**Hand-over after the visit to the fitters' supply house**

They sell to service fitters who work out of vans and want a portable metal tool chest: a lidded top compartment with drawers below. They would take 25,000 a year. It must leave our works for no more than €50.

- **Space:** it rides shut in a van rack bay 620 mm wide, 350 deep and 410 high, handles hanging and keys in the lock. It is lifted out for work.
- **Contents:** 34 kg of tools, with up to 10 kg in the top compartment and 8 kg in any drawer. A 400 mm tool must lie flat in a drawer, and tools 40 mm tall must fit there. The top compartment needs 80 mm of height with the lid shut. Drawers must open by at least 200 mm.
- **Carrying:** no more than 14 kg empty. Two people carry it full, one at each end. One person may also shift it by a single hold on top, lid shut, and that hold must take the full weight. Gloved hands need 75 mm of grip.
- **Lid:** it stays up by itself, with nothing across the top compartment.
- **Security:** one key secures everything. The fleet's own quarter-turn tubular lock must fit: 19 mm body, 16 mm across two flats, 11 mm long. Locked, neither lid nor drawer may give way to a 200 N pull. A drawer left slightly open must not stop the lid from shutting or get bent, and must lock once pushed home.
- **Duty:** each drawer is opened about 20 times a working day for five years.
- **Surroundings:** damp vans and workshops, but not left out in the rain.
- **Colours:** black, with the drawers' pulls in red.

---

**What the bay and the tools leave me**

A 14 kg chest with 34 kg of tools weighs 48 kg, or 470 N. That is 235 N at each end when two people carry it, and all 470 N on the top hold. The contents give the drawer count: 34 less 10 is 24 kg, which is three drawers at 8 kg.

Drawers at a pitch of 75 mm have walls 50 high. Less the 0.6 floor and a 2 mm liner, that leaves 47 mm for tools. The chest then stands 367 mm high over the folded top handle. A fourth drawer would make it 442, too tall for the bay.

The 200 mm opening rules out plain runners and two-member slides, since a two-member slide 250 long opens only about three quarters of its length. I buy three-member ball slides, 35 x 250, rated 15 kg a pair. They run 90 + 145 = 235 mm. Slides of 300 would make the case 50 mm deeper: the 275 mm case with its keys reaches 312 mm, so the longer one would reach 362 in a 350 bay.

Across the width, the drawer is 445.6 outside and 440.8 between its side hems. Two slide spaces of 13.2 and 19 each side for carrier and post bring the case to 510. The hanging grips stand out 20 each side, so 550 in all.

**A steel shell that closes itself**

Aluminium would meet the mass easily, but its sheet costs several times as much per kilogram, and €50 has to cover six slides, a hinge and a lock. So the shell is DC01 steel, 0.8 mm thick, spot welded. Back, floor and front sill are one piece. Two ends, a top rail and the tray close the box. The tray's rear flange doubles the back up to the hinge, where the open lid bears. Hat-shaped carriers inside the ends bring the slides out level with the posts.

The lid is 1 mm sheet, because it takes the top handle's load. It is pressed, with a narrow flange running round each end in one piece; folded corners would have to be notched and closed again. Separate end panels sit behind the flanges, and their hems stand on the case's shoulder. A hemmed rim 10 mm high locates the lid and sheds dust. There is no gasket, as the chest isn't left in the rain.

To hold the lid open I weigh a stay against a stop hinge. A stay crosses the compartment at one end and adds parts. A bought piano hinge 490 long, which stops at 112 degrees, puts the lid's weight behind the pin. The price is about 130 mm of free space behind the chest.

**One key for lid and drawers**

A lock in each drawer would mean more locks and more turns of a key. Instead the lid locks the drawers. A 2 mm strip slides upright in two grooved guides on the back. When the lid opens, a lifter on its hinge leaf raises the strip by 10 mm; when it shuts, the strip's weight and a light spring bring it down. Three tabs then drop into slotted lugs under the drawers. Each tab reaches 5.5 mm below the drawer's floor line, about 3 mm past the edge that bears on it. A 200 N pull acts 4.3 mm below the tab's root: 200 x 4.3 / (10 x 2² / 6) = 130 MPa, against a yield of about 200.

Each lug has a 30 degree ramp behind its slot. A drawer pushed home with the lid down lifts the strip and latches. A drawer left ajar at most holds the strip up against its spring, so nothing bends.

The customer's lock sits in the rail, in a hole of 19.4 x 16.4. Its cam turns a finger through a window in a catch on the lid.

Two draw latches hold the lid down on the road. Each pulls a bowed loop of 2 mm stainless spring wire over a keeper. Shut, the line of pull passes 1.5 mm behind the lever's pivot, so tension keeps the lever down. I expect about 200 N per latch, but 50 to 400 over the tolerances. The spring of the loop, with the give of the lid's front and the rail, takes up that scatter, so every hole can be pierced in the dies.

**Lifting nearly fifty kilos**

Each side bail is 9 mm rod and swings out until the ears of its plate stop it square to the case. Each leg carries 117.5 N, and up to 239 N at a jolt. Reckoned over the full 62 mm to the pivot, which is on the safe side as the ears bear further out, that gives 239 x 62 / 71.6 = 207 MPa, where 7 mm rod would see 440. This is too near a mild steel's 235, so I use S355. On the case the steady pull has an arm of about 67 mm. Over bolt rows 48 apart that is some 330 N, or 165 N a bolt. A bare 0.8 panel would bulge, so a 1 mm stiffener with four M6 weld nuts spreads it over the end's height.

The top handle folds into the well of a pressed bed, whose raised frame takes the load towards the lid's front and back. With 470 N spread over the 86 mm grip, and no help from the bail's ends, 7 mm rod would see 235 x (69 − 21.5) / 33.7 = 331 MPa against 355. That is enough for a steady lift, not for a snatch. A snatch can double the load to 954 N, so this bail is 9 mm rod too: 477 x 47.5 / 71.6 = 316 MPa.

**Making 25,000 a year**

At this number dies pay for the sheet pieces. Most run in progressive dies, which want one thickness and few bend radii per piece. Only the folds of the back, and the last deep ones of the ends, tray and drawers, go on the brake. Lid, bed, latch bases and handle plates are pressed, trimmed and pierced, so their punches are rounded and have no undercuts. Loops and bails come off a wire bender, and the grips are moulded on the bails. The welded case is powder coated black. The pulls are coated red apart, so they are riveted on. Slides, hinge, lock and fasteners are bought.

**Putting it together**

Guides go on the back first, then tray and rail. The ends follow with stiffeners and nuts already in them, and the carriers go in last. The lid is welded up with its bed, ends, catch, hinge and lifter, then joined to the case. After coating, the greased lock strip drops through the tray's slot and its spring goes in from the front. Lock, latches and handles follow, then the slides, and last the drawers with their pulls and liners.

**Check against the brief**

- Bay: met, at 550 wide, 312 deep with keys, 367 high.
- Empty mass: missed. Drawers and fronts are of 0.6 mm sheet, as 0.8 would add 0.6 m² x 0.2 x 7.85 = 0.9 kg. That brings the bare chest to 13.9 kg, but the paint adds about 3.3 m² x 0.06 x 1.5 = 0.3. I estimate 14.2 kg, 0.2 over; the lid, hinge, back and handle seats need their steel. The interlock and a stronger lid will add to it, so where to save all that is to be worked out. For the handles I allow a chest of 14.6 kg, or 477 N full. The drawers' floors are to be tested, and the finished chest weighed.
- Contents of 34 kg: the slides' rating covers the drawers; the loaded tray is to be tested.
- Tool room: met, with 439 mm of length between the slides' rivet heads and 47 of height in the drawers, and almost 94 in the top compartment under the handle's rivets.
- Drawer opening: met, 235 mm. But the loops of open latches and the spare key hang in the top drawer's way and have to swing aside.
- End handles: to be tested at 239 N each, half of those 477 N, and at 477 N for jolts.
- Top handle: missed until the bed's welds are stronger. At 477 N I expect local yielding at some weld edges. The size and place of the welds are to be worked out, and tested until 954 N leaves no lasting bend.
- Grip length: met, 86 mm on all three.
- Lid stays up: met on a level bench, as at 112 degrees its weight lies behind the pin, and nothing crosses the top compartment.
- One key, the fleet's lock: met with all drawers home; the 19 x 16 body has 0.4 mm of play in its hole.
- 200 N pull on lid and drawers: to be tested.
- Drawer left ajar: met for the lid and for that drawer, missed for the others. One left a few millimetres open holds the strip so high that no drawer is locked until it is pushed home. The interlock below must then hold the others against the same 200 N.
- Five years' duty, about 23,000 openings: to be tested.
- Damp: to be tested; the case is powder coated, the latches and handles are plated or stainless, and the slides are only blackened, which keeps off little rust, so plated ones must be found.
- Colours: met on all that is painted; latches, lock and handle fittings stay bright metal.
- €50: not shown. Dies, pieces, bought parts, coating and assembly are to be costed before release, with the interlock and the stronger lid. Plain DC01, three identical drawers, bought slides, a single lock and no lid stay serve it.

Four limits go on the label. Only one full drawer may be out at a time, or the chest can tip. An interlock must hold the other two shut as soon as one moves; its room, mass and price are to be worked out. The open lid is not to be leant on: a 50 N push at its edge may already bend it locally. The stronger lid must take that push as well, and where to stiffen it is to be worked out. The chest must never be lifted by the top handle unless the lid is down and both latches are shut. Either latch or the lock must therefore hold the lid alone at a snatch's 954 N, to be tested. Loaded full, it may be lifted steadily by the top handle, but never snatched.

The model that follows has neither the interlock, the stronger lid nor plated slides yet, nor the savings that must bring the chest with both down to 14 kg. It won't be released before all of these are in, and are tested together with the bails and the thin drawers.

design.py (build123d, millimetres) builds the pieces and their assembly, and ends with product, the parts list, where each made piece names the folder of its shop programs. Its other words: bodies: what moves as one, the first standing still; joins: how the copies of a body hold; joints: a tree, each at 0 in the pose drawn; stops: copies that meet at the end of a range; followers: pushed along until they touch; springs: their two ends; order: each copy with the way it comes from, and how far; show: about six seconds of the product at work; set: formed after fitting; bends: pressed aside as the other moves; in_place: wound, tied or threaded where it sits; carries: the load of its use; yearly: how many are made in a year; spec: the ratings, loads, sizes and flows of such a product. Part 1 of 2:

FILE: design.py
"""Portable steel tool chest: hinged lid, top tray, and three drawers that the lid locks."""
from math import asin, cos, degrees, radians, sqrt, tan

from build123d import *


# Sheet
T, T_DRAWER, T_LID, T_FITTING, T_HEAVY, T_PLATE = 0.8, 0.6, 1, 1.2, 2, 2.5  # panels; drawers and fronts; lid; pulls and light fittings; heavy fittings; handle plates
B, B_FITTING, R_HEAVY, R_PLATE = 2 * T, 2 * T_FITTING, 1.6, 2  # outside radii of the thin sheets' bends, inside radii of the thick
HEM, HEM_LEG, LAP = 3 * T, 5, 14  # open hem, and the flange for a row of spot welds
SMALL_HOLE, RIVET_HOLE, SCREW_HOLE = 3.3, 4.3, 6.6
WAVE_M3, WASHER_M4, SERRATED_M4, WASHER_M6 = (3.2, 7, 0.5), (4.3, 9, 0.8), (4.3, 8, 0.5), (6.4, 12, 1.6)  # bore, outside, thickness
# Case
W, D, H = 510, 275, 300
X, BACK_Y, BACK_TOP = W / 2, D - B, H - 3
POST, POST_TOP, SILL, RAIL_Z = 18, 38, 17, 240
RIM_IN, RIM_H, RIM_END = 7, 10, 265
TRAY_Z, TRAY_LAP = 248, 11
# Lid, and its piano stop hinge (60 mm open, 2.5 mm pin)
LID_H, LID_R, LID_CORNER, LID_EDGE, LID_LEAN, LID_OPEN = 46, 12, 3, 11, 8, 112  # the rear wall leans in
HINGE_L, KNUCKLES, KNUCKLE_R, PIN_D, LEAF = 490, 49, 2.5, 2.5, 30
HINGE_Y, HINGE_UP, SKIRT_UP = BACK_Y - T - KNUCKLE_R, 3, 10
LID_GAP = 0.5  # the hems of the ends stand on the case, and the wrapper's edge stays clear
LID_Y = (T + HINGE_Y + KNUCKLE_R + T_LID) / 2
BED_X, BED_Y, BED_RIM, BED_H, WELL_X, WELL_Y = 108, 122, 9, 7, 74, 64  # pressed bed, in whose well the top handle lies
BED_DRAINS = [(0, s * (BED_Y - 22)) for s in (-1, 1)]  # for the wash before coating
# Drawers: sizes from the top front edge of the pull
TOPS, OUT = (237, 162, 87), (107, 188, 232)
FRONT_X, PULL_D, PULL_BAND, PULL_END, PULL_KNEE, PULL_FOOT = 231, 17, 24, 50, 181, 206
FRONT_Y, KNEE, LIP = PULL_D - T_FITTING, -56, Vector(-6, -11)
DRAWER_RIM, DRAWER_FLOOR = -10, -60
DRAWER_BACK, LINER, PULL_RIVETS = 247, 2, [(x, -9) for x in (-170, 0, 170)]
# Three-member ball slide, 35 x 250, for the standard side space of 12.7 +0.8: 13.2 in bare metal leaves 13.05 when coated
SLIDE_L, SLIDE_H, SLIDE_W, SLIDE_T, SLIDE_Y, SLIDE_Z = 250, 35, 13.2, 1, 19, -22
SLIDE_HOLES, RUN, DRAW, RUN_OUT = (24, D - 2 * SLIDE_Y - 24), 90, 145, (15, 90, 90)
SLIDE_STOP, STOP_PITCH, ACCESS_Y, RELIEF_Y, INNER_HOLES = 8, 16, 55, 40, (32, SLIDE_HOLES[1])
CARRIER_X = 236
DRAWER_X = CARRIER_X - SLIDE_W
# Lock bar, its spring and lifter, and the drawers' lugs
BAR_Y, HEAD_W, HEAD_D, HEAD_TAPER, STEM_W = 253, 42, 11, (10, 30), 28
BAR_W, BAR_PLAY, GROOVE, STROKE = 46, 0.5, 6.5, 10
TAB_W, TAB_BITE, TAB_PLAY = 10, 5.5, 2
LUG_W, RAMP, RAMP_L = 26, 30, 14.5
SPRING_D, SPRING_WIRE, SPRING_COILS, SPRING_FREE, SPRING_L = 10, 0.8, 12, 47, 26  # 9 N with the bar up, 5 N with it down
LIFTER_W, LIFTER_L, LIFTER_TAIL, LIFTER_BEND, LIFTER_ROOT = 36, 24, 7, 22, Vector(KNUCKLE_R - 2 * T_FITTING, 11)
LIFTER_KNEE = LIFTER_ROOT + Vector(0, -LIFTER_L).rotate(Axis.Z, -LIFTER_BEND)
LIFTER_TIP = LIFTER_KNEE + Vector(LIFTER_TAIL, 0).rotate(Axis.Z, -LIFTER_BEND)
KNEE_CENTRE = LIFTER_KNEE + Vector(B_FITTING, B_FITTING).rotate(Axis.Z, -LIFTER_BEND)
BAR_TOP = H + HINGE_UP + KNEE_CENTRE.rotate(Axis.Z, LID_LEAN - LID_OPEN).Y + B_FITTING + T_HEAVY - STROKE
# Tubular cam lock, for the standard 19 x 16 double-flat hole
LOCK_Z, LOCK_D, LOCK_FLATS, LOCK_HEAD, PLUG_D, LOCK_TURN = 273, 19, 16, 7, 12, 90
LOCK_L, STOP_PLATE, DRIVE_D, DRIVE_FLATS, PLUG_TAP = 11, 1.5, 8, 6, 9
CAM_REACH, CAM_PLAY, CATCH_FOOT = 45.5, 1.5, 30
KEY_EYE, KEY_TUBE, KEY_BOW, KEY_SLOT, RING_R, RING_WIRE = 29, 9.5, 18, (13, 7), 10, 1.2
# Draw latches: sizes from the lever's pivot
LATCH_X, LATCH_Z, LATCH_W, HAT_W, HAT_H, LATCH_RIVET, BASE_RIVET_Z = 182, 280, 45, 16.6, 12.4, 17, 10
T_BASE, BASE_TOP, HOOD_H, HOOD_KNEE, HOOD_FOOT = 1, H - LATCH_Z - 0.5, 11, -2, -11
SHIELD_KNEE, SHIELD_HIP, SHIELD_TIP, SHIELD_H, HOLLOW_X, HOLLOW_Z = -2, (19, -21.5), -26.5, 6, 13.2, -18.5
PIVOT_OUT, PIVOT_D, PIVOT_HOLE, LEVER_W, LEVER_L, LEVER_WEB, LEVER_OPEN = 7, 3, 3.2, 20.2, 26, 4.4, 90
EYE = Vector(1.8, -11)  # the loop's pivot in the lever, past centre when shut
LOOP_WIRE, LOOP_X, LOOP_L, LOOP_R, LOOP_END, EYE_D = 2, 12.5, 45, 3.5, 5, 2.8
LOOP_BOW, BOW_R, BOW_FREE = 9, 15, 5  # the legs are bowed, and bent further than they sit when shut, so that the loop pulls with about 200 N
LOOP_REACH = LOOP_L - LOOP_X + sqrt((LOOP_X - LOOP_WIRE / 2) ** 2 - (HAT_W / 2) ** 2)  # along the legs, from the eye to the keeper's seat
KEEPER_Z = H + 8
SEAT_DIP, SEAT_DRAW = 0.8, 0.4  # the seat stands high by what the lid's front and the rail give under the loop's pull
KEEPER_HOLES = [(x + dx, KEEPER_Z - H) for x in (-LATCH_X, LATCH_X) for dx in (-LATCH_RIVET, LATCH_RIVET)]
# Handles: sizes from the bail's pivot
HANDLE_Z, WIRE, BAIL_R, GRIP_D, GRIP_L = 208, 9, 10, 20, 86
BARREL, BARREL_X, BARREL_SLOPE, PLATE_X, PLATE_TOP, PLATE_FOOT = WIRE + 0.4, 34, 75, 43, 49, -25
EAR_IN, EAR_X, EAR_EDGE, EAR_ROOT, EAR_H = 25, 48, WIRE / 2 + 0.1, 19, 17
EAR_LEAN, EAR_R, EAR_NOTCH = 45, 2, 4
BAIL_END, BAIL_NECK, BAIL_X, BAIL_KNEE, BAIL_L = 12, 39, 54, 30, 62
T_STIFFENER, NUT_H = 1, 5  # inside the end, with four weld nuts
NUT_HOLE, NUT_COLLAR = 8, 0.75  # the hole for a DIN 929 M6 weld nut, and the height of the collar that centres it there
PLATE_SCREWS = [(-33, 32), (33, 32), (-27, -16), (27, -16)]
SADDLE_X, SADDLE_RIVET = 53, 14
SADDLE_HOLES = [(x, y) for x in (-SADDLE_X, SADDLE_X) for y in (-SADDLE_RIVET, SADDLE_RIVET)]
SADDLE_W, TOP_BAIL_X, TOP_BAIL_END, TOP_BAIL_L = 14, 69, 45, 48


class Folded(BaseSketchObject):
    """Section of folded sheet, left of the line through the points. A third number is that bend's inside radius."""

    def __init__(self, *points, t=T, r=None):
        corners, near = [Vector(*tuple(p)[:2]) for p in points], []
        here = corners[0]
        for before, corner, after, point in zip(corners, corners[1:], corners[2:], points[1:]):
            u, v = (corner - before).normalized(), (after - corner).normalized()
            radius = (Vector(point).Z or r or t) + (t if u.cross(v).Z > 0 else 0)
            setback = radius * tan(radians(u.get_angle(v)) / 2)
            if (corner - u * setback - here).length > 1e-6:
                near.append(Edge.make_line(here, corner - u * setback))
            here = corner + v * setback
            near.append(Edge.make_tangent_arc(corner - u * setback, u, here))
        near.append(Edge.make_line(here, corners[-1]))
        far = []
        for edge in near:
            a, b, c = (edge @ s + (edge % s).rotate(Axis.Z, 90) * t for s in (0, 0.5, 1))
            far.append(Edge.make_line(a, c) if edge.geom_type == GeomType.LINE else Edge.make_three_point_arc(a, b, c))
        ends = [Edge.make_line(near[0] @ 0, far[0] @ 0), Edge.make_line(near[-1] @ 1, far[-1] @ 1)]
        super().__init__(Face(Wire(near + far + ends)).clean())


class Span(BaseSketchObject):
    """Rectangle between two corners."""

    def __init__(self, a, b, r=0, mode=Mode.ADD):
        face = Face.make_rect(abs(b[0] - a[0]), abs(b[1] - a[1])).moved(Pos((Vector(a) + Vector(b)) / 2))
        super().__init__(face.fillet_2d(r, face.vertices()) if r else face, mode=mode)


class DoubleFlat(BaseSketchObject):
    def __init__(self, d, flats, mode=Mode.ADD):
        super().__init__(Face(Wire.make_circle(d / 2)).intersect(Face.make_rect(flats, d + 1))[0], mode=mode)


def at_y(y):
    """Sketch plane in x and z; it extrudes toward the front."""
    return Plane.XZ.offset(-y)


def both_sides(*half):
    """A row of points, followed by its mirror image."""
    return [*half, *[(-p[0], *p[1:]) for p in reversed(half)]]


def rim(inset):
    """From the free edge down to the shoulder. Hands reach over it, so it is hemmed inside"""
    top = H + RIM_H
    return (inset + HEM, top - HEM_LEG), (inset + HEM, top, T / 2), (inset, top, T / 2), (inset, H)


def pressed(punch, t, pull):
    """The sheet that lies over a punch."""
    return punch.solid().hollow([punch.faces().sort_by(Axis((0, 0, 0), pull))[0]], t)


def hat(foot, web, rise):
    return (0, foot), (0, web), (rise, web), (rise, -web), (0, -web), (0, -foot)


# ---------------------------------------------------------------- case

def make_back():
    """Back wall, floor and sill in one."""
    with BuildPart() as p:
        with BuildSketch(Plane.YZ):
            Folded((SILL / 2, SILL), (T, SILL), (T, T), (D - T, T), (D - T, BACK_TOP))
        extrude(amount=X - B, both=True)
    return p.part


def make_left_end():
    with BuildPart() as p:
        with BuildSketch(Plane.XY.offset(B)):  # post and rear flange
            Folded((LAP, D), (0, D), (0, 0), (POST_TOP, 0))
        extrude(amount=H - 2 * B)
        with BuildSketch(at_y(D - B)):  # rim, shoulder and bottom flange
            Folded(*rim(RIM_IN), (0, H), (0, 0), (LAP, 0))
        extrude(amount=D - 2 * B)
        for y, depth in ((RIM_IN + HEM + 1, RIM_IN + HEM + 1), (D, D - RIM_END)):  # the rim stops short of rail and hinge
            with BuildSketch(at_y(y)):
                Span((RIM_IN - T, H - T), (POST, H + RIM_H))
            extrude(amount=depth, mode=Mode.SUBTRACT)
        with BuildSketch(at_y(T)):  # the post is narrow beside the drawers
            Span((POST, -LAP), (POST_TOP + LAP, RAIL_Z), r=2)
        extrude(amount=T, mode=Mode.SUBTRACT)
        with BuildSketch(at_y(D)):  # room for the open lid
            Span((0, H - 6), (POST, H))
        extrude(amount=B, mode=Mode.SUBTRACT)
        with BuildSketch(Plane.YZ), Locations((D / 2, HANDLE_Z)), Locations(PLATE_SCREWS):
            Circle(SCREW_HOLE / 2)
        extrude(amount=T, mode=Mode.SUBTRACT)
    return p.part


def make_right_end():
    return mirror(make_left_end(), Plane.YZ)


def make_rail():
    with BuildPart() as p:
        with BuildSketch(Plane.YZ):
            Folded(*rim(T + RIM_IN), (T, H), (T, RAIL_Z), (LAP, RAIL_Z))
        extrude(amount=X - B, both=True)
        with BuildSketch(at_y(LAP)):
            Span((-X, H - B), (X, H + RIM_H))
            Span((RIM_IN - X, H - B), (X - RIM_IN, H + RIM_H), mode=Mode.SUBTRACT)
            with Locations((0, LOCK_Z)):
                DoubleFlat(LOCK_D + 0.4, LOCK_FLATS + 0.4)
            with Locations(both_sides((LATCH_X, LATCH_Z + BASE_RIVET_Z))), GridLocations(2 * LATCH_RIVET, 0, 2, 1):
                Circle(SMALL_HOLE / 2)
        extrude(amount=LAP, mode=Mode.SUBTRACT)
    return p.part


def make_tray():
    """Its rear flange doubles the back up to the hinge, where the open lid bears."""
    with BuildPart() as p:
        with BuildSketch(Plane.YZ):
            Folded((B, TRAY_LAP), (B, 0), (BACK_Y, 0), (BACK_Y, BACK_TOP - TRAY_Z))
        extrude(amount=X - T - B, both=True)
        with BuildSketch(at_y(BACK_Y - B)):
            Folded(*both_sides((T - X, TRAY_LAP), (T - X, 0)))
        extrude(amount=BACK_Y - 3 * B)
        with BuildSketch(), Locations((0, BAR_Y + T_HEAVY / 2)):  # slot for the lock bar
            SlotCenterToCenter(BAR_W, T_HEAVY + 3 * BAR_PLAY)
        extrude(amount=T, mode=Mode.SUBTRACT)
    return p.part


def make_carrier():
    rise, web = X - 2 * T - CARRIER_X, D / 2 - SLIDE_Y - 3
    with BuildPart() as p:
        with BuildSketch(Plane.XY.offset(TOPS[-1] - 40)):  # inner wall that brings the slides out to the post
            Folded(*hat(web + 12, web, rise))
        extrude(amount=TOPS[0] - TOPS[-1] + 30)
        with BuildSketch(Plane.YZ):
            with Locations([(SLIDE_Y + y - D / 2, top + SLIDE_Z) for y in SLIDE_HOLES for top in TOPS]):
                Circle(RIVET_HOLE / 2)
            Span((-80, TOPS[-1]), (80, TOPS[0] + SLIDE_Z), r=20)  # way in for powder and riveting tools
        extrude(amount=rise + T, mode=Mode.SUBTRACT)
    return p.part


def make_stiffener():
    with BuildPart() as p:
        with BuildSketch(Plane.XY.offset(4)):  # spreads the side handle's leverage over the end's height
            Folded(*hat(PLATE_X + 2, 17, 8), t=T_STIFFENER)
        extrude(amount=TRAY_Z - 5.5)
        with BuildSketch(Plane.YZ), Locations((0, HANDLE_Z)), Locations(PLATE_SCREWS):
            Circle(NUT_HOLE / 2)
        extrude(amount=T_STIFFENER, mode=Mode.SUBTRACT)
    return p.part


# ---------------------------------------------------------------- drawer lock

def make_guide():
    """Its rolled edge is a groove for one edge of the lock bar."""
    rear, r = BAR_Y + T_HEAVY + BAR_PLAY - BACK_Y, T_HEAVY / 2 + BAR_PLAY
    leg, bottom = BAR_W / 2 - GROOVE, BAR_W / 2 + 2 * BAR_PLAY
    with BuildPart() as p:
        with BuildSketch():
            Folded((bottom + LAP + 1, 0), (leg, 0), (leg, rear), (bottom, rear, r), (bottom, rear - 2 * r, r), (leg, rear - 2 * r))
        extrude(amount=TRAY_Z / 2 - 4, both=True)
    return p.part


def make_lock_bar():
    """Strip with a bent head, drawn locked. Each drawer's lug enters a window, in which a tab hangs."""
    t, seat, shoulder = T_HEAVY, TRAY_Z - SPRING_L - STROKE, TRAY_Z - STROKE - 2
    window, peg = LUG_W / 2 + TAB_PLAY, SPRING_D / 2 - 1.5
    with BuildPart() as p:
        with BuildSketch(Plane.YZ):
            Folded((HEAD_D, BAR_TOP), (0, BAR_TOP), (0, BAR_TOP - HEAD_TAPER[0]), t=t, r=R_HEAVY)
        extrude(amount=HEAD_W / 2, both=True)
        with BuildSketch(at_y(t)):
            Polygon(*both_sides((BAR_W / 2, B), (BAR_W / 2, shoulder - 4), (STEM_W / 2, shoulder), (STEM_W / 2, BAR_TOP - HEAD_TAPER[1]),
                                (HEAD_W / 2, BAR_TOP - HEAD_TAPER[0])), align=None)
            with Locations([(0, top + DRAWER_FLOOR) for top in TOPS]):
                Span((-window, -RAMP_L / 2 - t - STROKE - TAB_PLAY), (window, TAB_PLAY), r=1, mode=Mode.SUBTRACT)
                Span((-TAB_W / 2, -TAB_BITE), (TAB_W / 2, 2 * TAB_PLAY), r=1)
            Span((-peg - t, seat), (peg + t, TRAY_Z + 2), mode=Mode.SUBTRACT)  # room for the spring, and two pegs
            Span((-peg, seat - 2), (peg, seat + 8), r=2)
            Span((-peg, shoulder - 1), (peg, TRAY_Z + 4), r=2)
        extrude(amount=t)
    return p.part


def make_bar_spring():
    with BuildPart() as p:
        with BuildSketch():  # stands in the bar and bears under the tray: it holds the bar down, and yields to a drawer
            Circle(SPRING_D / 2)
            Circle(SPRING_D / 2 - SPRING_WIRE, mode=Mode.SUBTRACT)
        extrude(amount=SPRING_L)
    return p.part


def make_lug():
    """Under the drawer's floor. Its ramp lifts the lock bar, whose tab then drops into the slot."""
    t, knee = T_HEAVY, Vector(BAR_Y + T_HEAVY + TAB_PLAY, 0)
    ramp = Plane((0, knee.X, 0)).rotated((-RAMP, 0, 0))
    with BuildPart() as p:
        with BuildSketch(Plane.YZ):
            Folded(knee + Vector(RAMP_L, 0).rotate(Axis.Z, -RAMP), knee, (DRAWER_BACK, 0), t=t, r=R_HEAVY)
        extrude(amount=LUG_W / 2, both=True)
        with BuildSketch():
            Span((-LUG_W / 2 - 7, DRAWER_BACK - LAP - 4), (LUG_W / 2 + 7, DRAWER_BACK), r=2)
        extrude(amount=-t)
        with BuildSketch():
            Span((-TAB_W / 2 - TAB_PLAY, DRAWER_BACK + 2), (TAB_W / 2 + TAB_PLAY, knee.X))
        extrude(amount=-2 * t, mode=Mode.SUBTRACT)
        with BuildSketch(ramp):  # the slot runs through the bend
            Span((-TAB_W / 2 - TAB_PLAY, -t), (TAB_W / 2 + TAB_PLAY, 1.2))
        extrude(amount=-t, mode=Mode.SUBTRACT)
    return p.part


def make_lifter():
    """Its knee carries the lock bar, and its tail stays under the bar's head when the lid springs past its stop."""
    with BuildPart() as p:
        with BuildSketch(Plane.YZ):  # on the lid's leaf; it swings up under the bar's head, and the knuckles back it
            Folded((LIFTER_ROOT.X, LEAF), LIFTER_ROOT, LIFTER_KNEE, LIFTER_TIP, t=T_FITTING)
        extrude(amount=LIFTER_W / 2, both=True)
    return p.part


# ---------------------------------------------------------------- lid

def lid_section(inset):
    """The lid seen from its end, so far inside its skin, and run on below its edge."""
    wall = Vector(HINGE_Y, HINGE_UP) + Vector(KNUCKLE_R + T_LID - inset, 0).rotate(Axis.Z, LID_LEAN)
    rear = [(wall.X - (z - wall.Y) * tan(radians(LID_LEAN)), z) for z in (-LAP, LID_H - inset)]
    with BuildSketch() as section:
        Polygon((T + inset, -LAP), *rear, (T + inset, LID_H - inset), align=None)
        fillet(section.vertices().group_by(Axis.Y)[-1], max(LID_R - inset, 3))
    return section.sketch


def lid_punch():
    with BuildPart() as p:
        with BuildSketch(Plane.YZ):
            add(lid_section(T_LID))
        extrude(amount=X - T_LID, both=True)
        fillet(p.edges().filter_by(lambda e: abs(e.center().X) > X / 2 and e.center().Z > 0), LID_CORNER - T_LID)
    return p.part


def make_lid():
    """A pressed wrapper, whose narrow flange runs round each end in one piece."""
    with BuildPart() as p:
        add(pressed(lid_punch(), T_LID, Vector(0, 0, 1)))
        with BuildSketch(Plane.YZ):
            add(lid_section(LID_EDGE))
            Span((0, -LID_H), (2 * D, LID_GAP))
            Span((HINGE_Y, 0), (2 * D, SKIRT_UP))  # room to swing past the back of the case
        extrude(amount=X + 1, both=True, mode=Mode.SUBTRACT)
        with BuildSketch(at_y(T + T_LID)), Locations(KEEPER_HOLES):
            Circle(SMALL_HOLE / 2)
        extrude(amount=T_LID, mode=Mode.SUBTRACT)
        with Locations((0, LID_Y, LID_H)), Locations(SADDLE_HOLES):
            Hole(RIVET_HOLE / 2, T_LID)
    return p.part


def make_left_lid_end():
    """Lies behind the lid's narrow flange; its hem stands on the shoulder of the case."""
    with BuildPart() as p:
        with BuildSketch(at_y(HINGE_Y)):
            Folded((0, HEM_LEG), (0, 0, T / 2), (HEM, 0, T / 2), (HEM, HEM_LEG))
        extrude(amount=HINGE_Y - T - LID_CORNER)
        with BuildSketch(Plane.YZ):
            add(lid_section(LID_CORNER))
            Span((0, HEM_LEG), (HINGE_Y, LID_H), mode=Mode.INTERSECT)
        extrude(amount=T)
    return p.part


def make_right_lid_end():
    return mirror(make_left_lid_end(), Plane.YZ)


def make_catch():
    t, low = T_HEAVY, RIM_H + 2
    sill = LOCK_Z + CAM_REACH - H - CAM_PLAY
    with BuildPart() as p:
        with BuildSketch(Plane.XY.offset(low)):
            Folded((-CATCH_FOOT, 0), (t, 0), (t, LOCK_L + 9), t=t, r=R_HEAVY)
        extrude(amount=LID_H - LID_R - low)
        with BuildSketch(Plane.YZ):  # window for the cam
            Span((LOCK_L - 3, sill), (LOCK_L + 4, sill + 12), r=1)
        extrude(amount=t, mode=Mode.SUBTRACT)
    return p.part


def bed_punch():
    with BuildPart() as p:
        with BuildSketch():
            Rectangle(2 * BED_X + 20, 2 * BED_Y + 20)
        extrude(amount=-10)
        with BuildSketch():
            RectangleRounded(2 * (BED_X - BED_RIM), 2 * (BED_Y - BED_RIM), 30)
        extrude(amount=BED_H, taper=45)
        with BuildSketch():
            RectangleRounded(2 * WELL_X, 2 * WELL_Y, 10)
        extrude(amount=BED_H, taper=-45, mode=Mode.SUBTRACT)
        fillet(p.edges().filter_by(Plane.XY).filter_by(lambda e: abs(e.center().X) < BED_X and abs(e.center().Y) < BED_Y), 4)
    return p.part

def make_bed():
    """Its raised frame takes the top handle's load out to the lid's front and back."""
    with BuildPart() as p:
        add(pressed(bed_punch(), T, Vector(0, 0, 1)))
        with BuildSketch():
            RectangleRounded(2 * BED_X, 2 * BED_Y, 30 + BED_RIM)
            with Locations(SADDLE_HOLES + BED_DRAINS):
                Circle(RIVET_HOLE / 2, mode=Mode.SUBTRACT)
        extrude(amount=2 * BED_H, mode=Mode.INTERSECT)
    return p.part

def make_hinge_leaf(up):
    """The back's leaf (up = -1) has the pin and the odd knuckles, the lid's (up = 1) the even ones.

    Between its knuckles, each leaf's edge stops the other leaf when the lid is open."""
    t, pitch, stop = T_FITTING, HINGE_L / KNUCKLES, KNUCKLE_R * tan(radians((LID_OPEN - LID_LEAN) / 2))
    with BuildPart() as knuckle:
        with BuildSketch(Plane.YZ):
            Circle(KNUCKLE_R)
            Span((KNUCKLE_R - t, 0), (KNUCKLE_R, up * stop))
            if up > 0:
                Circle(KNUCKLE_R - t, mode=Mode.SUBTRACT)
        extrude(amount=pitch / 2 - 0.15, both=True)
    with BuildPart() as p:
        with BuildSketch(Plane.YZ):
            Span((KNUCKLE_R - t, up * stop), (KNUCKLE_R, up * LEAF))
            if up < 0:
                Circle(PIN_D / 2)
        extrude(amount=HINGE_L / 2, both=True)
        with GridLocations(2 * pitch, 0, (KNUCKLES - up) // 2, 1):
            add(knuckle.part)
    return p.part


# ---------------------------------------------------------------- drawers

def make_drawer():
    x, back, top, floor = DRAWER_X, DRAWER_BACK, DRAWER_RIM, DRAWER_FLOOR
    with BuildPart() as p:
        with BuildSketch(at_y(back - B)):  # floor and hemmed sides
            Folded(*both_sides((HEM - x, top - HEM_LEG), (HEM - x, top, T / 2), (-x, top, T / 2), (-x, floor)), t=T_DRAWER)
        extrude(amount=back - FRONT_Y - 2 * B)
        with BuildSketch(Plane.YZ):  # hemmed back wall
            Folded((D / 2, floor), (back, floor), (back, top, T / 2), (back - HEM, top, T / 2), (back - HEM, top - HEM_LEG), t=T_DRAWER)
        extrude(amount=x - B, both=True)
        with Locations(both_sides((x, FRONT_Y + B + HEM, top), (x, back, top), (x, back, floor + 2 - HEM_LEG))):  # corner reliefs
            Box(2 * HEM + 1, 2 * HEM + 1, 2 * HEM_LEG, mode=Mode.SUBTRACT)
        with BuildSketch(Plane.YZ):  # laps for the front
            Folded((FRONT_Y, KNEE + LAP), (FRONT_Y, floor), (D / 2, floor), t=T_DRAWER)
        extrude(amount=x - LAP - 1, both=True)
        with BuildSketch(Plane.XY.offset(floor + B + 1)):  # the rear laps close the corners, and are spot welded to the back wall
            Folded((LAP - x, back + T_DRAWER + 0.1), (-x, back + T_DRAWER + 0.1), (-x, FRONT_Y), (LAP - x, FRONT_Y), t=T_DRAWER)
            mirror(about=Plane.YZ)
        extrude(amount=top - floor - B - 1 - HEM / 2)
        with BuildSketch(Plane.YZ), Locations([(SLIDE_Y + y, SLIDE_Z) for y in INNER_HOLES]):
            Circle(RIVET_HOLE / 2)
        extrude(amount=x, both=True, mode=Mode.SUBTRACT)
    return p.part


def make_front():
    knee, along = Vector(FRONT_Y - T_DRAWER, KNEE), LIP.normalized()
    tip, across, curl = knee + LIP, along.rotate(Axis.Z, 90) * HEM, Vector(0, 0, T / 2)
    with BuildPart() as p:
        with BuildSketch(Plane.YZ):  # the lower lip flares out and is hemmed
            Folded((knee.X, -B_FITTING), knee, tip + curl, tip + across + curl, tip + across - along * HEM_LEG, t=T_DRAWER)
        extrude(amount=FRONT_X, both=True)
        with BuildSketch(at_y(FRONT_Y)), Locations(PULL_RIVETS):
            Circle(SMALL_HOLE / 2)
        extrude(amount=T, mode=Mode.SUBTRACT)
    return p.part


def make_pull():
    t = T_FITTING
    with BuildPart() as p:
        with BuildSketch(Plane.YZ):
            Folded((PULL_D, DRAWER_RIM + 1), (PULL_D, 0), (0, 0), (0, -HEM_LEG), t=t)
        extrude(amount=FRONT_X, both=True)
        with BuildSketch(at_y(t)) as face:
            Polygon(*both_sides((PULL_KNEE, -PULL_BAND), (PULL_FOOT, -PULL_END), (FRONT_X, -PULL_END), (FRONT_X, -HEM_LEG)), align=None)
            fillet(face.vertices().filter_by(lambda v: v.Y < -LAP), 3)
        extrude(amount=t)
        with BuildSketch(at_y(PULL_D)):  # rear leg, riveted inside the drawer
            Span((-PULL_KNEE, -16), (PULL_KNEE, -B_FITTING), r=2)
        extrude(amount=t)
        with BuildSketch(at_y(PULL_D)), Locations(PULL_RIVETS):
            Circle(SMALL_HOLE / 2)
        extrude(amount=t, mode=Mode.SUBTRACT)
    return p.part


def make_liner():
    with BuildPart() as p:
        with BuildSketch():  # foam mat
            Span((2 - DRAWER_X, FRONT_Y + 2), (DRAWER_X - 2, DRAWER_BACK - 2), r=5)
        extrude(amount=LINER)
    return p.part


def make_slide_outer():
    """x runs from the carrier toward the drawer."""
    h, t = SLIDE_H / 2, SLIDE_T
    with BuildPart() as p:
        with BuildSketch(at_y(SLIDE_L)):
            Folded((10, h - 4), (10, h), (0, h), (0, -h), (10, -h), (10, 4 - h), t=t)
        extrude(amount=SLIDE_L)
        with BuildSketch(at_y(SLIDE_L)):  # rear bumper
            Span((t, -8), (8, 8))
        extrude(amount=SLIDE_STOP)
        with BuildSketch(at_y(SLIDE_STOP)), GridLocations(0, STOP_PITCH, 1, 2):  # front stops
            Span((t, -2), (3.4, 2))
        extrude(amount=4)
        with BuildSketch(Plane.YZ), Locations([(y, 0) for y in SLIDE_HOLES]):
            Circle(RIVET_HOLE / 2)
        extrude(amount=t, mode=Mode.SUBTRACT)
    return p.part


def make_slide_middle():
    h, t, web, rear = 13.2, SLIDE_T, 3.7, SLIDE_L - SLIDE_STOP
    with BuildPart() as p:
        with BuildSketch(at_y(rear)):
            Folded((11.5, h - 4.5), (11.5, h), (web, h), (web, -h), (11.5, -h), (11.5, 4.5 - h), t=t)
        extrude(amount=rear - 2)
        for y, length in ((rear, rear - RUN - 10), (9, 7)):  # ball rows and front cap
            with BuildSketch(at_y(y)), GridLocations(0, 2 * h + 3, 1, 2):
                Span((web, -1.6), (8.9, 1.6), r=1)
            extrude(amount=length)
        with BuildSketch(Plane.YZ.offset(web)):  # pressed panel behind the cap
            Span((12, -5), (38, 5), r=2)
        extrude(amount=t / 2, mode=Mode.SUBTRACT)
        with BuildSketch(at_y(SLIDE_STOP + RUN)), GridLocations(0, STOP_PITCH, 1, 2):  # lugs for the front stops
            Span((t + 0.2, -2), (web, 2))
        extrude(amount=-SLIDE_STOP)
        for y, length in ((2 + SLIDE_STOP, SLIDE_STOP), (rear, SLIDE_STOP / 2)):  # stops for the inner member
            with BuildSketch(at_y(y)):
                Span((web + t, -4), (7.5, 4))
            extrude(amount=length)
        with BuildSketch(Plane.YZ.offset(web)), Locations((ACCESS_Y, 0), (SLIDE_HOLES[1], 0)):  # access holes
            SlotOverall(24, 10)
        extrude(amount=t, mode=Mode.SUBTRACT)
    return p.part


def make_slide_inner():
    h, t, rear = 8.4, SLIDE_T, SLIDE_L - 1.5 * SLIDE_STOP
    with BuildPart() as p:
        with BuildSketch(at_y(rear)):
            Folded((5.5, -h), (SLIDE_W, -h), (SLIDE_W, h), (5.5, h), t=t)
            with GridLocations(0, 2 * h + 3.5, 1, 2):  # races
                Span((5.5, -1.95), (10.4, 1.95), r=1)
        extrude(amount=rear)
        with BuildSketch(at_y(2 + SLIDE_STOP + DRAW)):  # release lever
            Span((5.5, -3), (SLIDE_W - t, 3))
        extrude(amount=-25)
        with BuildSketch(at_y(rear)):  # end tab
            Span((5.5, -3), (SLIDE_W - t, 3))
        extrude(amount=t)
        with BuildSketch(Plane.YZ):
            with Locations([(y, 0) for y in (*INNER_HOLES, ACCESS_Y)]):
                Circle(RIVET_HOLE / 2)
            with Locations((RELIEF_Y, 0)):  # relief slot behind the front rivet
                SlotOverall(10, 2.5, rotation=90)
        extrude(amount=SLIDE_W, mode=Mode.SUBTRACT)
    return p.part


# ---------------------------------------------------------------- latches

def shield():
    with BuildSketch() as outline:
        with BuildLine():
            sides = Polyline(both_sides(SHIELD_HIP, (LATCH_W / 2, SHIELD_KNEE), (LATCH_W / 2, BASE_TOP)))
            ThreePointArc(sides @ 0, (0, SHIELD_TIP), sides @ 1)
        make_face()
        fillet(outline.vertices().group_by(Axis.Y)[0], 7)
        fillet(outline.vertices().group_by(Axis.Y)[-1], 1)
    return outline.sketch


def latch_punch():
    t, crown = T_BASE, T_BASE - HOOD_H
    with BuildPart() as hood:  # its walls carry the pivot, and it slopes away under the shut lever
        with BuildSketch(Plane.YZ):
            Polygon((1, HOOD_FOOT), (crown, HOOD_KNEE), (crown, BASE_TOP - 2.5), (1, BASE_TOP - 1), align=None)
        extrude(amount=HAT_W / 2 - t, both=True)
        fillet(hood.edges().filter_by(Axis.X).filter_by(lambda e: e.center().Y < 0), 2.5)
        fillet(hood.edges().filter_by(lambda e: e.center().Y < 0 and abs(e.center().X) > t), t)
    with BuildPart() as p:
        with BuildSketch(Plane.XZ):
            Rectangle(2 * LATCH_W, 2 * LATCH_W)
        extrude(amount=-5)
        with BuildSketch(Plane.XZ) as bead:  # a horseshoe guards the shut lever
            add(shield())
            offset(amount=-1.5 * t)
            Span((-LATCH_W, SHIELD_KNEE - 1.5 * t), (LATCH_W, BASE_TOP), mode=Mode.SUBTRACT)
            Span((-HOLLOW_X - t, HOLLOW_Z - t), (HOLLOW_X + t, BASE_TOP), r=9, mode=Mode.SUBTRACT)
            fillet(bead.vertices().group_by(Axis.Y)[-1], 2.8)
        extrude(amount=SHIELD_H, taper=15)
        fillet(p.edges().group_by(Axis.Y)[0], t)
        add(hood.part)
        fillet(p.faces().filter_by(Plane.XZ).sort_by(SortBy.AREA)[-2].inner_wires().edges(), 1.8 * t)
    return p.part


def make_latch_base():
    """A deeply pressed shield."""
    with BuildPart() as p:
        add(pressed(latch_punch(), T_BASE, Vector(0, -1, 0)))
        with BuildSketch(Plane.XZ):
            add(shield())
            with Locations(both_sides((LATCH_RIVET, BASE_RIVET_Z))):
                Circle(SMALL_HOLE / 2, mode=Mode.SUBTRACT)
        extrude(amount=2 * HOOD_H, mode=Mode.INTERSECT)
        with BuildSketch(Plane.YZ), Locations((-PIVOT_OUT, 0)):
            Circle(PIVOT_HOLE / 2)
        extrude(amount=HAT_W / 2, both=True, mode=Mode.SUBTRACT)
    return p.part


def make_lever():
    """Drawn shut, about its pivot. Its cheeks stop on the base when shut, its web on the hood when open."""
    t, x, deep = T_FITTING, LEVER_W / 2, PIVOT_OUT - T_BASE
    root, start, nose, end = B_FITTING - LEVER_WEB, PIVOT_OUT - HOOD_H - 0.1, 3.4, -17.5
    with BuildPart() as p:
        with BuildSketch(Plane.XY.offset(end)):
            Folded(*both_sides((-x, root + 1), (-x, -LEVER_WEB)), t=t)
        extrude(amount=start - end)
        with BuildSketch(Plane.YZ.offset(x - t), Plane.YZ.offset(-x)):
            Polygon((root, 0), (root, end), (0.5, end), (deep, EYE.Y - 2.5), (deep, EYE.Y + 2.5), (nose, start), (nose, 0), align=None)
            Circle(nose)
        extrude(amount=t)
        with BuildSketch(at_y(t - LEVER_WEB)):  # thumb tab
            Span((B_FITTING - x, -LEVER_L), (x - B_FITTING, -10), r=4)
        extrude(amount=t)
        with BuildSketch(Plane.YZ):
            Circle(PIVOT_HOLE / 2)
            with Locations(EYE - Vector(0, (EYE_D - LOOP_WIRE) / 2)):  # the loop lies on the side that it pulls on
                Circle(EYE_D / 2)
        extrude(amount=x, both=True, mode=Mode.SUBTRACT)
    return p.part


def make_keeper():
    """The loop bears on the walls of the raised channel, behind its lip."""
    t, wing, low = T_FITTING, HAT_W / 2 + T_FITTING, H + 1 - KEEPER_Z
    seat = LATCH_Z + EYE.Y + LOOP_REACH * cos(radians(LOOP_BOW)) + SEAT_DRAW - KEEPER_Z
    with BuildPart() as p:
        with BuildSketch(Plane.XY.offset(low)):
            Folded(*both_sides((LATCH_RIVET - 4, 0), (HAT_W / 2 - t, 0), (HAT_W / 2 - t, t - HAT_H)), t=t)
        extrude(amount=seat + SEAT_DIP - low)
        with BuildSketch(Plane.YZ):  # a hollow seat centres the loop, and so fixes how far the latch is past centre
            with BuildLine():
                ends = (-B_FITTING, seat + SEAT_DIP), (B_FITTING - HAT_H, seat + SEAT_DIP)
                ThreePointArc(ends[0], (-HAT_H / 2, seat), ends[1])
                Line(*ends)
            make_face()
        extrude(amount=wing, both=True, mode=Mode.SUBTRACT)
        with BuildSketch(at_y(t - HAT_H)):
            Span((B_FITTING - HAT_W / 2, low), (HAT_W / 2 - B_FITTING, 5), r=3)
        extrude(amount=t)
        with BuildSketch(Plane.XZ):
            Span((wing, low), (LATCH_W / 2, -low), r=2)
            with Locations((LATCH_RIVET, 0)):
                Circle(SMALL_HOLE / 2, mode=Mode.SUBTRACT)
            mirror(about=Plane.YZ)
        extrude(amount=t)
    return p.part


def bent_wire(path, d):
    with BuildPart() as p:
        with BuildSketch(Plane(path @ 0, z_dir=path % 0)):
            Circle(d / 2)
        sweep(path=path)
    return p.part


def loop_path():
    out, back = (Vector(0, 0, 1).rotate(Axis.X, a) for a in (-LOOP_BOW, LOOP_BOW))
    knee = out * LOOP_REACH / 2
    crown, tip = (knee + back * (length - LOOP_REACH / 2) for length in (LOOP_L - LOOP_X, LOOP_L))
    with BuildLine() as path:
        for side in (Vector(LOOP_X, 0), Vector(-LOOP_X, 0)):
            FilletPolyline(side * LOOP_END / LOOP_X, side, side + knee, side + crown, radius=(LOOP_R, BOW_R))
        ThreePointArc(crown + side, tip, crown - side)
    return path.wire()


def make_loop():
    return bent_wire(loop_path(), LOOP_WIRE)


# ---------------------------------------------------------------- handles

def barrel(foot, slope=90):
    """A channel whose crown and walls lie round the bail's end."""
    crown, base = (BARREL / 2 * tan(radians(slope / 2)) ** power for power in (1, -1))
    return (0, -foot), (0, -base), (-BARREL, -crown), (-BARREL, crown), (0, base), (0, foot)


def plate_punch():
    t, end = T_PLATE, PLATE_X + 15
    with BuildPart() as ear:
        with BuildSketch(Plane.YZ):
            Polygon((5, -6), (-EAR_H, -2), (-EAR_H, 4), (0, EAR_ROOT), (5, EAR_ROOT), align=None)
        extrude(amount=end)
        split(bisect_by=Plane((EAR_IN, 0, 0), z_dir=Vector(1, 0, 0).rotate(Axis.Z, EAR_LEAN)))
        fillet(ear.edges().filter_by(lambda e: e.center().Y < -1 and e.center().X < end - 1), EAR_R)
    with BuildPart() as p:
        with BuildSketch(Plane.YZ) as section:
            Polygon(*barrel(PLATE_TOP + 15, BARREL_SLOPE), (10, PLATE_TOP + 15), (10, -PLATE_TOP - 15), align=None)
            fillet(section.vertices().group_by(Axis.X)[0], R_PLATE)
            fillet(section.vertices().group_by(Axis.X)[-2].filter_by(lambda v: abs(v.Y) < BARREL), R_PLATE + t)
        extrude(amount=end)
        add(ear.part)
        fillet(p.edges(Select.NEW).filter_by(lambda e: e.center().X < end - 0.1), 1.5 + t)
        mirror(about=Plane.YZ)
    return p.part


def make_handle_plate():
    """A barrel holds the bail's ends, and flares into two short ears that stop it square to the case."""
    with BuildPart() as p:
        add(pressed(plate_punch(), T_PLATE, Vector(0, -1, 0)))
        with BuildSketch(Plane.XZ) as plate:
            with BuildLine():
                Polyline(both_sides((-PLATE_X, PLATE_TOP - 8), (-PLATE_X, EAR_ROOT + 4), (-EAR_X, EAR_EDGE), (-BARREL_X, EAR_EDGE), (-BARREL_X, PLATE_FOOT)))
                ThreePointArc((PLATE_X, PLATE_TOP - 8), (0, PLATE_TOP), (-PLATE_X, PLATE_TOP - 8))
            make_face()
            corners = plate.vertices().group_by(Axis.Y)
            fillet(corners[0] + corners[-1], 7)
            for x, radius in ((BARREL_X, EAR_NOTCH), (EAR_X, EAR_R)):
                fillet([plate.vertices().sort_by_distance((s * x, EAR_EDGE))[0] for s in (-1, 1)], radius)
            with Locations((0, PLATE_FOOT - 12)):
                Circle(20, mode=Mode.SUBTRACT)
            with Locations(PLATE_SCREWS):
                Circle(SCREW_HOLE / 2, mode=Mode.SUBTRACT)
        extrude(amount=2 * EAR_H, mode=Mode.INTERSECT)
    return p.part


def make_saddle():
    with BuildPart() as p:
        with BuildSketch(Plane.YZ):  # holds an end of the top bail
            Folded(*barrel(SADDLE_RIVET + 8), t=T_HEAVY, r=R_HEAVY)
        extrude(amount=SADDLE_W / 2, both=True)
        fillet(p.edges().filter_by(Axis.Y).filter_by(lambda e: abs(e.center().Z) > SADDLE_RIVET), 4)
        with BuildSketch(Plane.XZ), GridLocations(0, 2 * SADDLE_RIVET, 1, 2):
            Circle(RIVET_HOLE / 2)
        extrude(amount=T_HEAVY, mode=Mode.SUBTRACT)
    return p.part


def bail_path(*half):
    with BuildLine(Plane.XZ) as path:
        FilletPolyline(both_sides(*half), radius=BAIL_R)
    return path.wire()


def side_bail_path():
    return bail_path((BAIL_END, 0), (BAIL_NECK, 0), (BAIL_X, -BAIL_KNEE), (BAIL_X, -BAIL_L))


def top_bail_path():
    return bail_path((TOP_BAIL_END, 0), (TOP_BAIL_X, 0), (TOP_BAIL_X, -TOP_BAIL_L))


def make_side_bail():
    return bent_wire(side_bail_path(), WIRE)


def make_top_bail():
    return bent_wire(top_bail_path(), WIRE)  # folds down until its grip lies on the lid


def make_grip():
    with BuildPart() as p:
        with BuildSketch(Plane.YZ):
            Circle(GRIP_D / 2)
            Circle(WIRE / 2, mode=Mode.SUBTRACT)
        extrude(amount=GRIP_L / 2, both=True)
        fillet(p.edges().filter_by(GeomType.CIRCLE).group_by(SortBy.RADIUS)[-1], 2)
    return p.part


# ---------------------------------------------------------------- key lock

def make_lock_housing():
    with BuildPart() as p:
        with BuildSketch(Plane.XZ):
            Circle(23 / 2)
        extrude(amount=LOCK_HEAD)
        chamfer(p.edges().sort_by(Axis.Y)[0], 3)
        with BuildSketch(at_y(LOCK_L)):
            DoubleFlat(LOCK_D, LOCK_FLATS)
        extrude(amount=LOCK_L)
        with Locations(at_y(-LOCK_HEAD)):
            CounterBoreHole(PLUG_D / 2 + 0.05, PLUG_D / 2 + 1.05, 1.6)
        with BuildSketch(at_y(LOCK_L)):  # quarter-turn recess for the stop plate
            Circle(PLUG_D / 2 + 0.7)
            Span((-LOCK_D, -2), (2, LOCK_D))
        extrude(amount=STOP_PLATE, mode=Mode.SUBTRACT)
    return p.part


def make_lock_plug():
    with BuildPart() as p:
        with BuildSketch(at_y(LOCK_L)):
            Circle(PLUG_D / 2)
        extrude(amount=LOCK_L + LOCK_HEAD)
        with BuildSketch(at_y(1.5 - LOCK_HEAD)):
            Circle(PLUG_D / 2 + 1)
        extrude(amount=1.5)
        with BuildSketch(at_y(LOCK_L + 0.1)):  # stop plate
            Circle(PLUG_D / 2 + 0.6)
            Span((-LOCK_FLATS / 2, -2), (0, 2))
        extrude(amount=STOP_PLATE)
        with BuildSketch(at_y(LOCK_L + T_HEAVY)):  # drive for the cam
            DoubleFlat(DRIVE_D, DRIVE_FLATS)
        extrude(amount=T_HEAVY)
        with BuildSketch(at_y(LOCK_L + T_HEAVY)):
            Circle(4 / 2)
        extrude(amount=PLUG_TAP, mode=Mode.SUBTRACT)
        with BuildSketch(Plane.XZ):  # tubular keyway
            Circle(KEY_TUBE / 2 + 0.1)
            Span((-0.9, 0), (0.9, KEY_TUBE / 2 + 1))
            Circle(KEY_TUBE / 2 - 1.1, mode=Mode.SUBTRACT)
        extrude(amount=LOCK_HEAD, mode=Mode.SUBTRACT)
    return p.part


def make_lock_nut():
    with BuildPart() as p:
        with BuildSketch():
            RegularPolygon(22 / 2, 6, major_radius=False)
            Circle(LOCK_D / 2, mode=Mode.SUBTRACT)
        extrude(amount=4)
    return p.part


def make_cam():
    with BuildPart() as p:
        with BuildSketch(Plane.XZ) as hook:  # drawn locked, its finger in the lid's catch
            Polygon((-12, -9), (9, -9), (9, 8), (-2, 28), (-2, CAM_REACH), (7, CAM_REACH), (7, CAM_REACH + 8), (-12, CAM_REACH + 8), align=None)
            fillet(hook.vertices().filter_by(lambda v: v.Y < CAM_REACH / 2), 7)
            fillet(hook.vertices().filter_by(lambda v: v.Y > CAM_REACH - 1), 1.5)
            with Locations(Rot(0, 0, -LOCK_TURN)):
                DoubleFlat(DRIVE_D + 0.15, DRIVE_FLATS + 0.15, mode=Mode.SUBTRACT)
        extrude(amount=-T_HEAVY)
    return p.part


def make_key():
    with BuildPart() as p:
        with BuildSketch(Plane.XZ):
            Circle(KEY_TUBE / 2)
        extrude(amount=15)
        with BuildSketch(Plane.XZ):
            Span((-0.8, 0), (0.8, KEY_TUBE / 2 + 0.9))
        extrude(amount=3)
        with BuildSketch(Plane.XZ):
            Circle(KEY_TUBE / 2 - 1)
        extrude(amount=10, mode=Mode.SUBTRACT)
        with BuildSketch():
            Span((-3, -22), (3, -14))
            Span((-KEY_BOW / 2, -KEY_EYE - 7), (KEY_BOW / 2, -19), r=4)
            with Locations((0, -KEY_EYE)):
                SlotOverall(*KEY_SLOT, mode=Mode.SUBTRACT)
        extrude(amount=1, both=True)
    return p.part


def make_key_ring():
    with BuildPart() as p:
        Torus(RING_R, RING_WIRE / 2, rotation=(90, 0, 0))
    return p.part


# ---------------------------------------------------------------- standard parts

def make_rivet(d, grip, dome=0.6):
    head, high = 0.875 * d, dome * d
    with BuildPart() as p:
        with BuildSketch(Plane.XZ):
            with BuildLine():
                Polyline((head, 0), (d / 2, 0), (d / 2, -grip), (head, -grip))
                TangentArc((0, high), (head, 0), tangent=(1, 0))
                TangentArc((0, -grip - high), (head, -grip), tangent=(1, 0))
                Line((0, high), (0, -grip - high))
            make_face()
        revolve()
    return p.part


def make_bolt():
    with BuildPart() as p:
        with BuildSketch():
            RegularPolygon(10 / 2, 6, major_radius=False)
        extrude(amount=4)
        with BuildSketch():
            Circle(6 / 2)
        extrude(amount=-12)
    return p.part

def make_nut():
    with BuildPart() as p:
        with BuildSketch():
            RegularPolygon(11 / 2, 6, major_radius=False)
        extrude(amount=NUT_H - NUT_COLLAR)
        with BuildSketch():
            Circle(NUT_HOLE / 2 - 0.05)
        extrude(amount=-NUT_COLLAR)
        Hole(6 / 2)
    return p.part


def make_washer(bore, d, t):
    with BuildPart() as p:
        with BuildSketch():
            Circle(d / 2)
            Circle(bore / 2, mode=Mode.SUBTRACT)
        extrude(amount=t)
    return p.part


def make_cam_screw():
    with BuildPart() as p:
        with BuildSketch():
            Circle(8 / 2)
        extrude(amount=3.1)
        fillet(p.edges().sort_by(Axis.Z)[-1], 1.5)
        with BuildSketch():
            Circle(4 / 2)
        extrude(amount=-8)
    return p.part



OUTWARD, INWARD = Rot(90, 0, 0), Rot(-90, 0, 0)  # a fastener's head toward -y, and toward +y
HINGE = Pos(0, HINGE_Y, H + HINGE_UP)
SWUNG = HINGE * Rot(-LID_OPEN, 0, 0)
LID, LID_LEAF = SWUNG * Pos(0, -HINGE_Y, -HINGE_UP), SWUNG * Rot(LID_LEAN, 0, 0)
SIDES, ENDS = (Rot(0, 0, 0), Rot(0, 180, 0)), (Rot(0, 0, 0), Rot(0, 0, 180))

SPRING = Pos(0, BAR_Y + T_HEAVY / 2, TRAY_Z - SPRING_L)
DRAWERS = [Pos(0, -out, top) for top, out in zip(TOPS, OUT)]
SLIDES = [Pos(0, SLIDE_Y, top + SLIDE_Z) * side * Pos(-CARRIER_X, 0, 0) for top in TOPS for side in SIDES]
MIDDLES = [place * Pos(0, -RUN_OUT[i // 2], 0) for i, place in enumerate(SLIDES)]
INNERS = [place * Pos(0, -OUT[i // 2], 0) for i, place in enumerate(SLIDES)]
LATCHES = [Pos(x, T, LATCH_Z) for x in (-LATCH_X, LATCH_X)]
LEVERS = [place * Pos(0, -PIVOT_OUT, 0) * Rot(-LEVER_OPEN, 0, 0) for place in LATCHES]
LOOPS = [place * Pos(0, EYE.X, EYE.Y) * Rot(LEVER_OPEN + 180, 0, 0) for place in LEVERS]
KEEPERS = [LID * Pos(x, T, KEEPER_Z - H) for x in (-LATCH_X, LATCH_X)]
PLATES = [Pos(s * X, D / 2, HANDLE_Z) * Rot(0, 0, s * 90) for s in (-1, 1)]
BAIL_REST, TOP_REST = (degrees(asin((GRIP_D - BARREL) / 2 / length)) for length in (BAIL_L, TOP_BAIL_L))
BAILS = [place * Pos(0, -BARREL / 2, 0) * Rot(-BAIL_REST, 0, 0) for place in PLATES]
BED = LID * Pos(0, LID_Y, LID_H)
LID_TOP, TOP_HANG = BED * Pos(0, 0, T) * INWARD, 270 - LID_OPEN
SADDLES = [LID_TOP * Pos(x, 0, 0) for x in (-SADDLE_X, SADDLE_X)]
TOP_BAIL = LID_TOP * Pos(0, -BARREL / 2, 0) * Rot(-TOP_HANG, 0, 0)
GRIPS = [*[place * Pos(0, 0, -BAIL_L) for place in BAILS], TOP_BAIL * Pos(0, 0, -TOP_BAIL_L)]
LOCK = Pos(0, T, LOCK_Z)
CAM = LOCK * Pos(0, LOCK_L + 0.1, 0)
RING_PIVOT = LOCK * Pos((KEY_BOW + KEY_SLOT[0]) / 4, -KEY_EYE, 0)
RING = RING_PIVOT * Pos(0, 0, 1.65 + RING_WIRE / 2 - RING_R)
SPARE_KEY = RING * Pos(0, 0, RING_WIRE / 2 - RING_R + 0.1 - KEY_EYE - KEY_SLOT[1] / 2) * Rot(0, 0, 60) * INWARD

if __name__ == "__main__":
    carrier, stiffener, guide = make_carrier(), make_stiffener(), make_guide()
    drawer, front, pull, liner, lug = make_drawer(), make_front(), make_pull(), make_liner(), make_lug()
    outer, middle, inner = make_slide_outer(), make_slide_middle(), make_slide_inner()
    base, lever, loop, keeper = make_latch_base(), make_lever(), make_loop(), make_keeper()
    plate, bail, saddle, grip, key = make_handle_plate(), make_side_bail(), make_saddle(), make_grip(), make_key()
    bolt, nut, washer, wave_washer = make_bolt(), make_nut(), make_washer(*WASHER_M6), make_washer(*WAVE_M3)
    slide_rivet, drawer_rivet = make_rivet(4, SLIDE_T + T), make_rivet(4, SLIDE_T + T_DRAWER)
    small_rivet, pivot = make_rivet(3, T_FITTING + T_DRAWER), make_rivet(PIVOT_D, LEVER_W, dome=0.3)
    latch_rivet, saddle_rivet, keeper_rivet = make_rivet(3, T_BASE + T), make_rivet(4, T_HEAVY + T + T_LID), make_rivet(3, T_FITTING + T_LID)
    walls = [Pos(0, D / 2, 0) * end * Pos(T - X, 0, 0) for end in ENDS]
    bolts = [place * Pos(x, 0, z) for place in PLATES for x, z in PLATE_SCREWS]
    assembly = Compound(children=[
        Location() * make_back(),  # Back-1
        Pos(-X, 0, 0) * make_left_end(),  # Left end-1
        Pos(X, 0, 0) * make_right_end(),  # Right end-1
        Location() * make_rail(),  # Rail-1
        Pos(0, 0, TRAY_Z) * make_tray(),  # Tray-1
        *[place * carrier for place in walls],  # Carrier
        *[place * stiffener for place in walls],  # Stiffener
        *[Pos(0, BACK_Y, TRAY_Z / 2) * side * guide for side in SIDES],  # Bar guide
        Pos(0, BAR_Y, STROKE) * make_lock_bar(),  # Lock bar-1
        SPRING * make_bar_spring(),  # Bar spring-1
        HINGE * make_hinge_leaf(-1),  # Back leaf-1
        LID_LEAF * make_hinge_leaf(1),  # Lid leaf-1
        LID_LEAF * make_lifter(),  # Lifter-1
        LID * make_lid(),  # Lid-1
        LID * Pos(T_LID - X, 0, 0) * make_left_lid_end(),  # Left lid end-1
        LID * Pos(X - T_LID, 0, 0) * make_right_lid_end(),  # Right lid end-1
        BED * make_bed(),  # Handle bed-1
        LID * Pos(0, T + T_LID, 0) * make_catch(),  # Catch-1
        *[place * drawer for place in DRAWERS],  # Drawer
        *[place * front for place in DRAWERS],  # Drawer front
        *[place * Pos(0, 0, DRAWER_FLOOR) * lug for place in DRAWERS],  # Lock lug
        *[place * pull for place in DRAWERS],  # Pull
        *[place * Pos(0, 0, DRAWER_FLOOR + T_DRAWER) * liner for place in DRAWERS],  # Liner
        *[place * Pos(x, PULL_D, z) * INWARD * small_rivet for place in DRAWERS for x, z in PULL_RIVETS],  # Pull rivet
        *[place * outer for place in SLIDES],  # Slide outer
        *[place * middle for place in MIDDLES],  # Slide middle
        *[place * inner for place in INNERS],  # Slide inner
        *[place * Pos(SLIDE_T, y, 0) * Rot(0, 90, 0) * slide_rivet for place in SLIDES for y in SLIDE_HOLES],  # Carrier rivet
        *[place * Pos(SLIDE_W + T_DRAWER, y, 0) * Rot(0, 90, 0) * drawer_rivet for place in INNERS for y in INNER_HOLES],  # Drawer rivet
        *[place * base for place in LATCHES],  # Latch base
        *[place * lever for place in LEVERS],  # Latch lever
        *[place * Pos(LEVER_W / 2, 0, 0) * Rot(0, 90, 0) * pivot for place in LEVERS],  # Latch pivot
        *[place * Rot(0, a, 0) * Pos(0, 0, HAT_W / 2) * wave_washer for place in LEVERS for a in (-90, 90)],  # Lever washer
        *[place * loop for place in LOOPS],  # Latch loop
        *[place * keeper for place in KEEPERS],  # Keeper
        *[place * Pos(s * LATCH_RIVET, -T_BASE, BASE_RIVET_Z) * OUTWARD * latch_rivet for place in LATCHES for s in (-1, 1)],  # Latch rivet
        *[place * Pos(s * LATCH_RIVET, -T_FITTING, 0) * OUTWARD * keeper_rivet for place in KEEPERS for s in (-1, 1)],  # Keeper rivet
        *[place * plate for place in PLATES],  # Handle plate
        *[place * bail for place in BAILS],  # Side bail
        *[place * Pos(0, -T_PLATE, 0) * OUTWARD * washer for place in bolts],  # Handle washer
        *[place * Pos(0, -T_PLATE - WASHER_M6[2], 0) * OUTWARD * bolt for place in bolts],  # Handle bolt
        *[place * Pos(0, T + T_STIFFENER, 0) * INWARD * nut for place in bolts],  # Handle nut
        *[place * saddle for place in SADDLES],  # Saddle
        *[place * Pos(0, -T_HEAVY, s * SADDLE_RIVET) * OUTWARD * saddle_rivet for place in SADDLES for s in (-1, 1)],  # Saddle rivet
        TOP_BAIL * make_top_bail(),  # Top bail-1
        *[place * grip for place in GRIPS],  # Grip
        LOCK * make_lock_housing(),  # Lock housing-1
        LOCK * make_lock_plug(),  # Lock plug-1
        LOCK * Pos(0, T, 0) * INWARD * make_lock_nut(),  # Lock nut-1
        CAM * Rot(0, -LOCK_TURN, 0) * make_cam(),  # Cam-1
        CAM * Pos(0, T_HEAVY, 0) * INWARD * make_washer(*WASHER_M4),  # Cam washer-1
        CAM * Pos(0, T_HEAVY + WASHER_M4[2], 0) * INWARD * make_washer(*SERRATED_M4),  # Serrated washer-1
        CAM * Pos(0, T_HEAVY + WASHER_M4[2] + SERRATED_M4[2], 0) * INWARD * make_cam_screw(),  # Cam screw-1
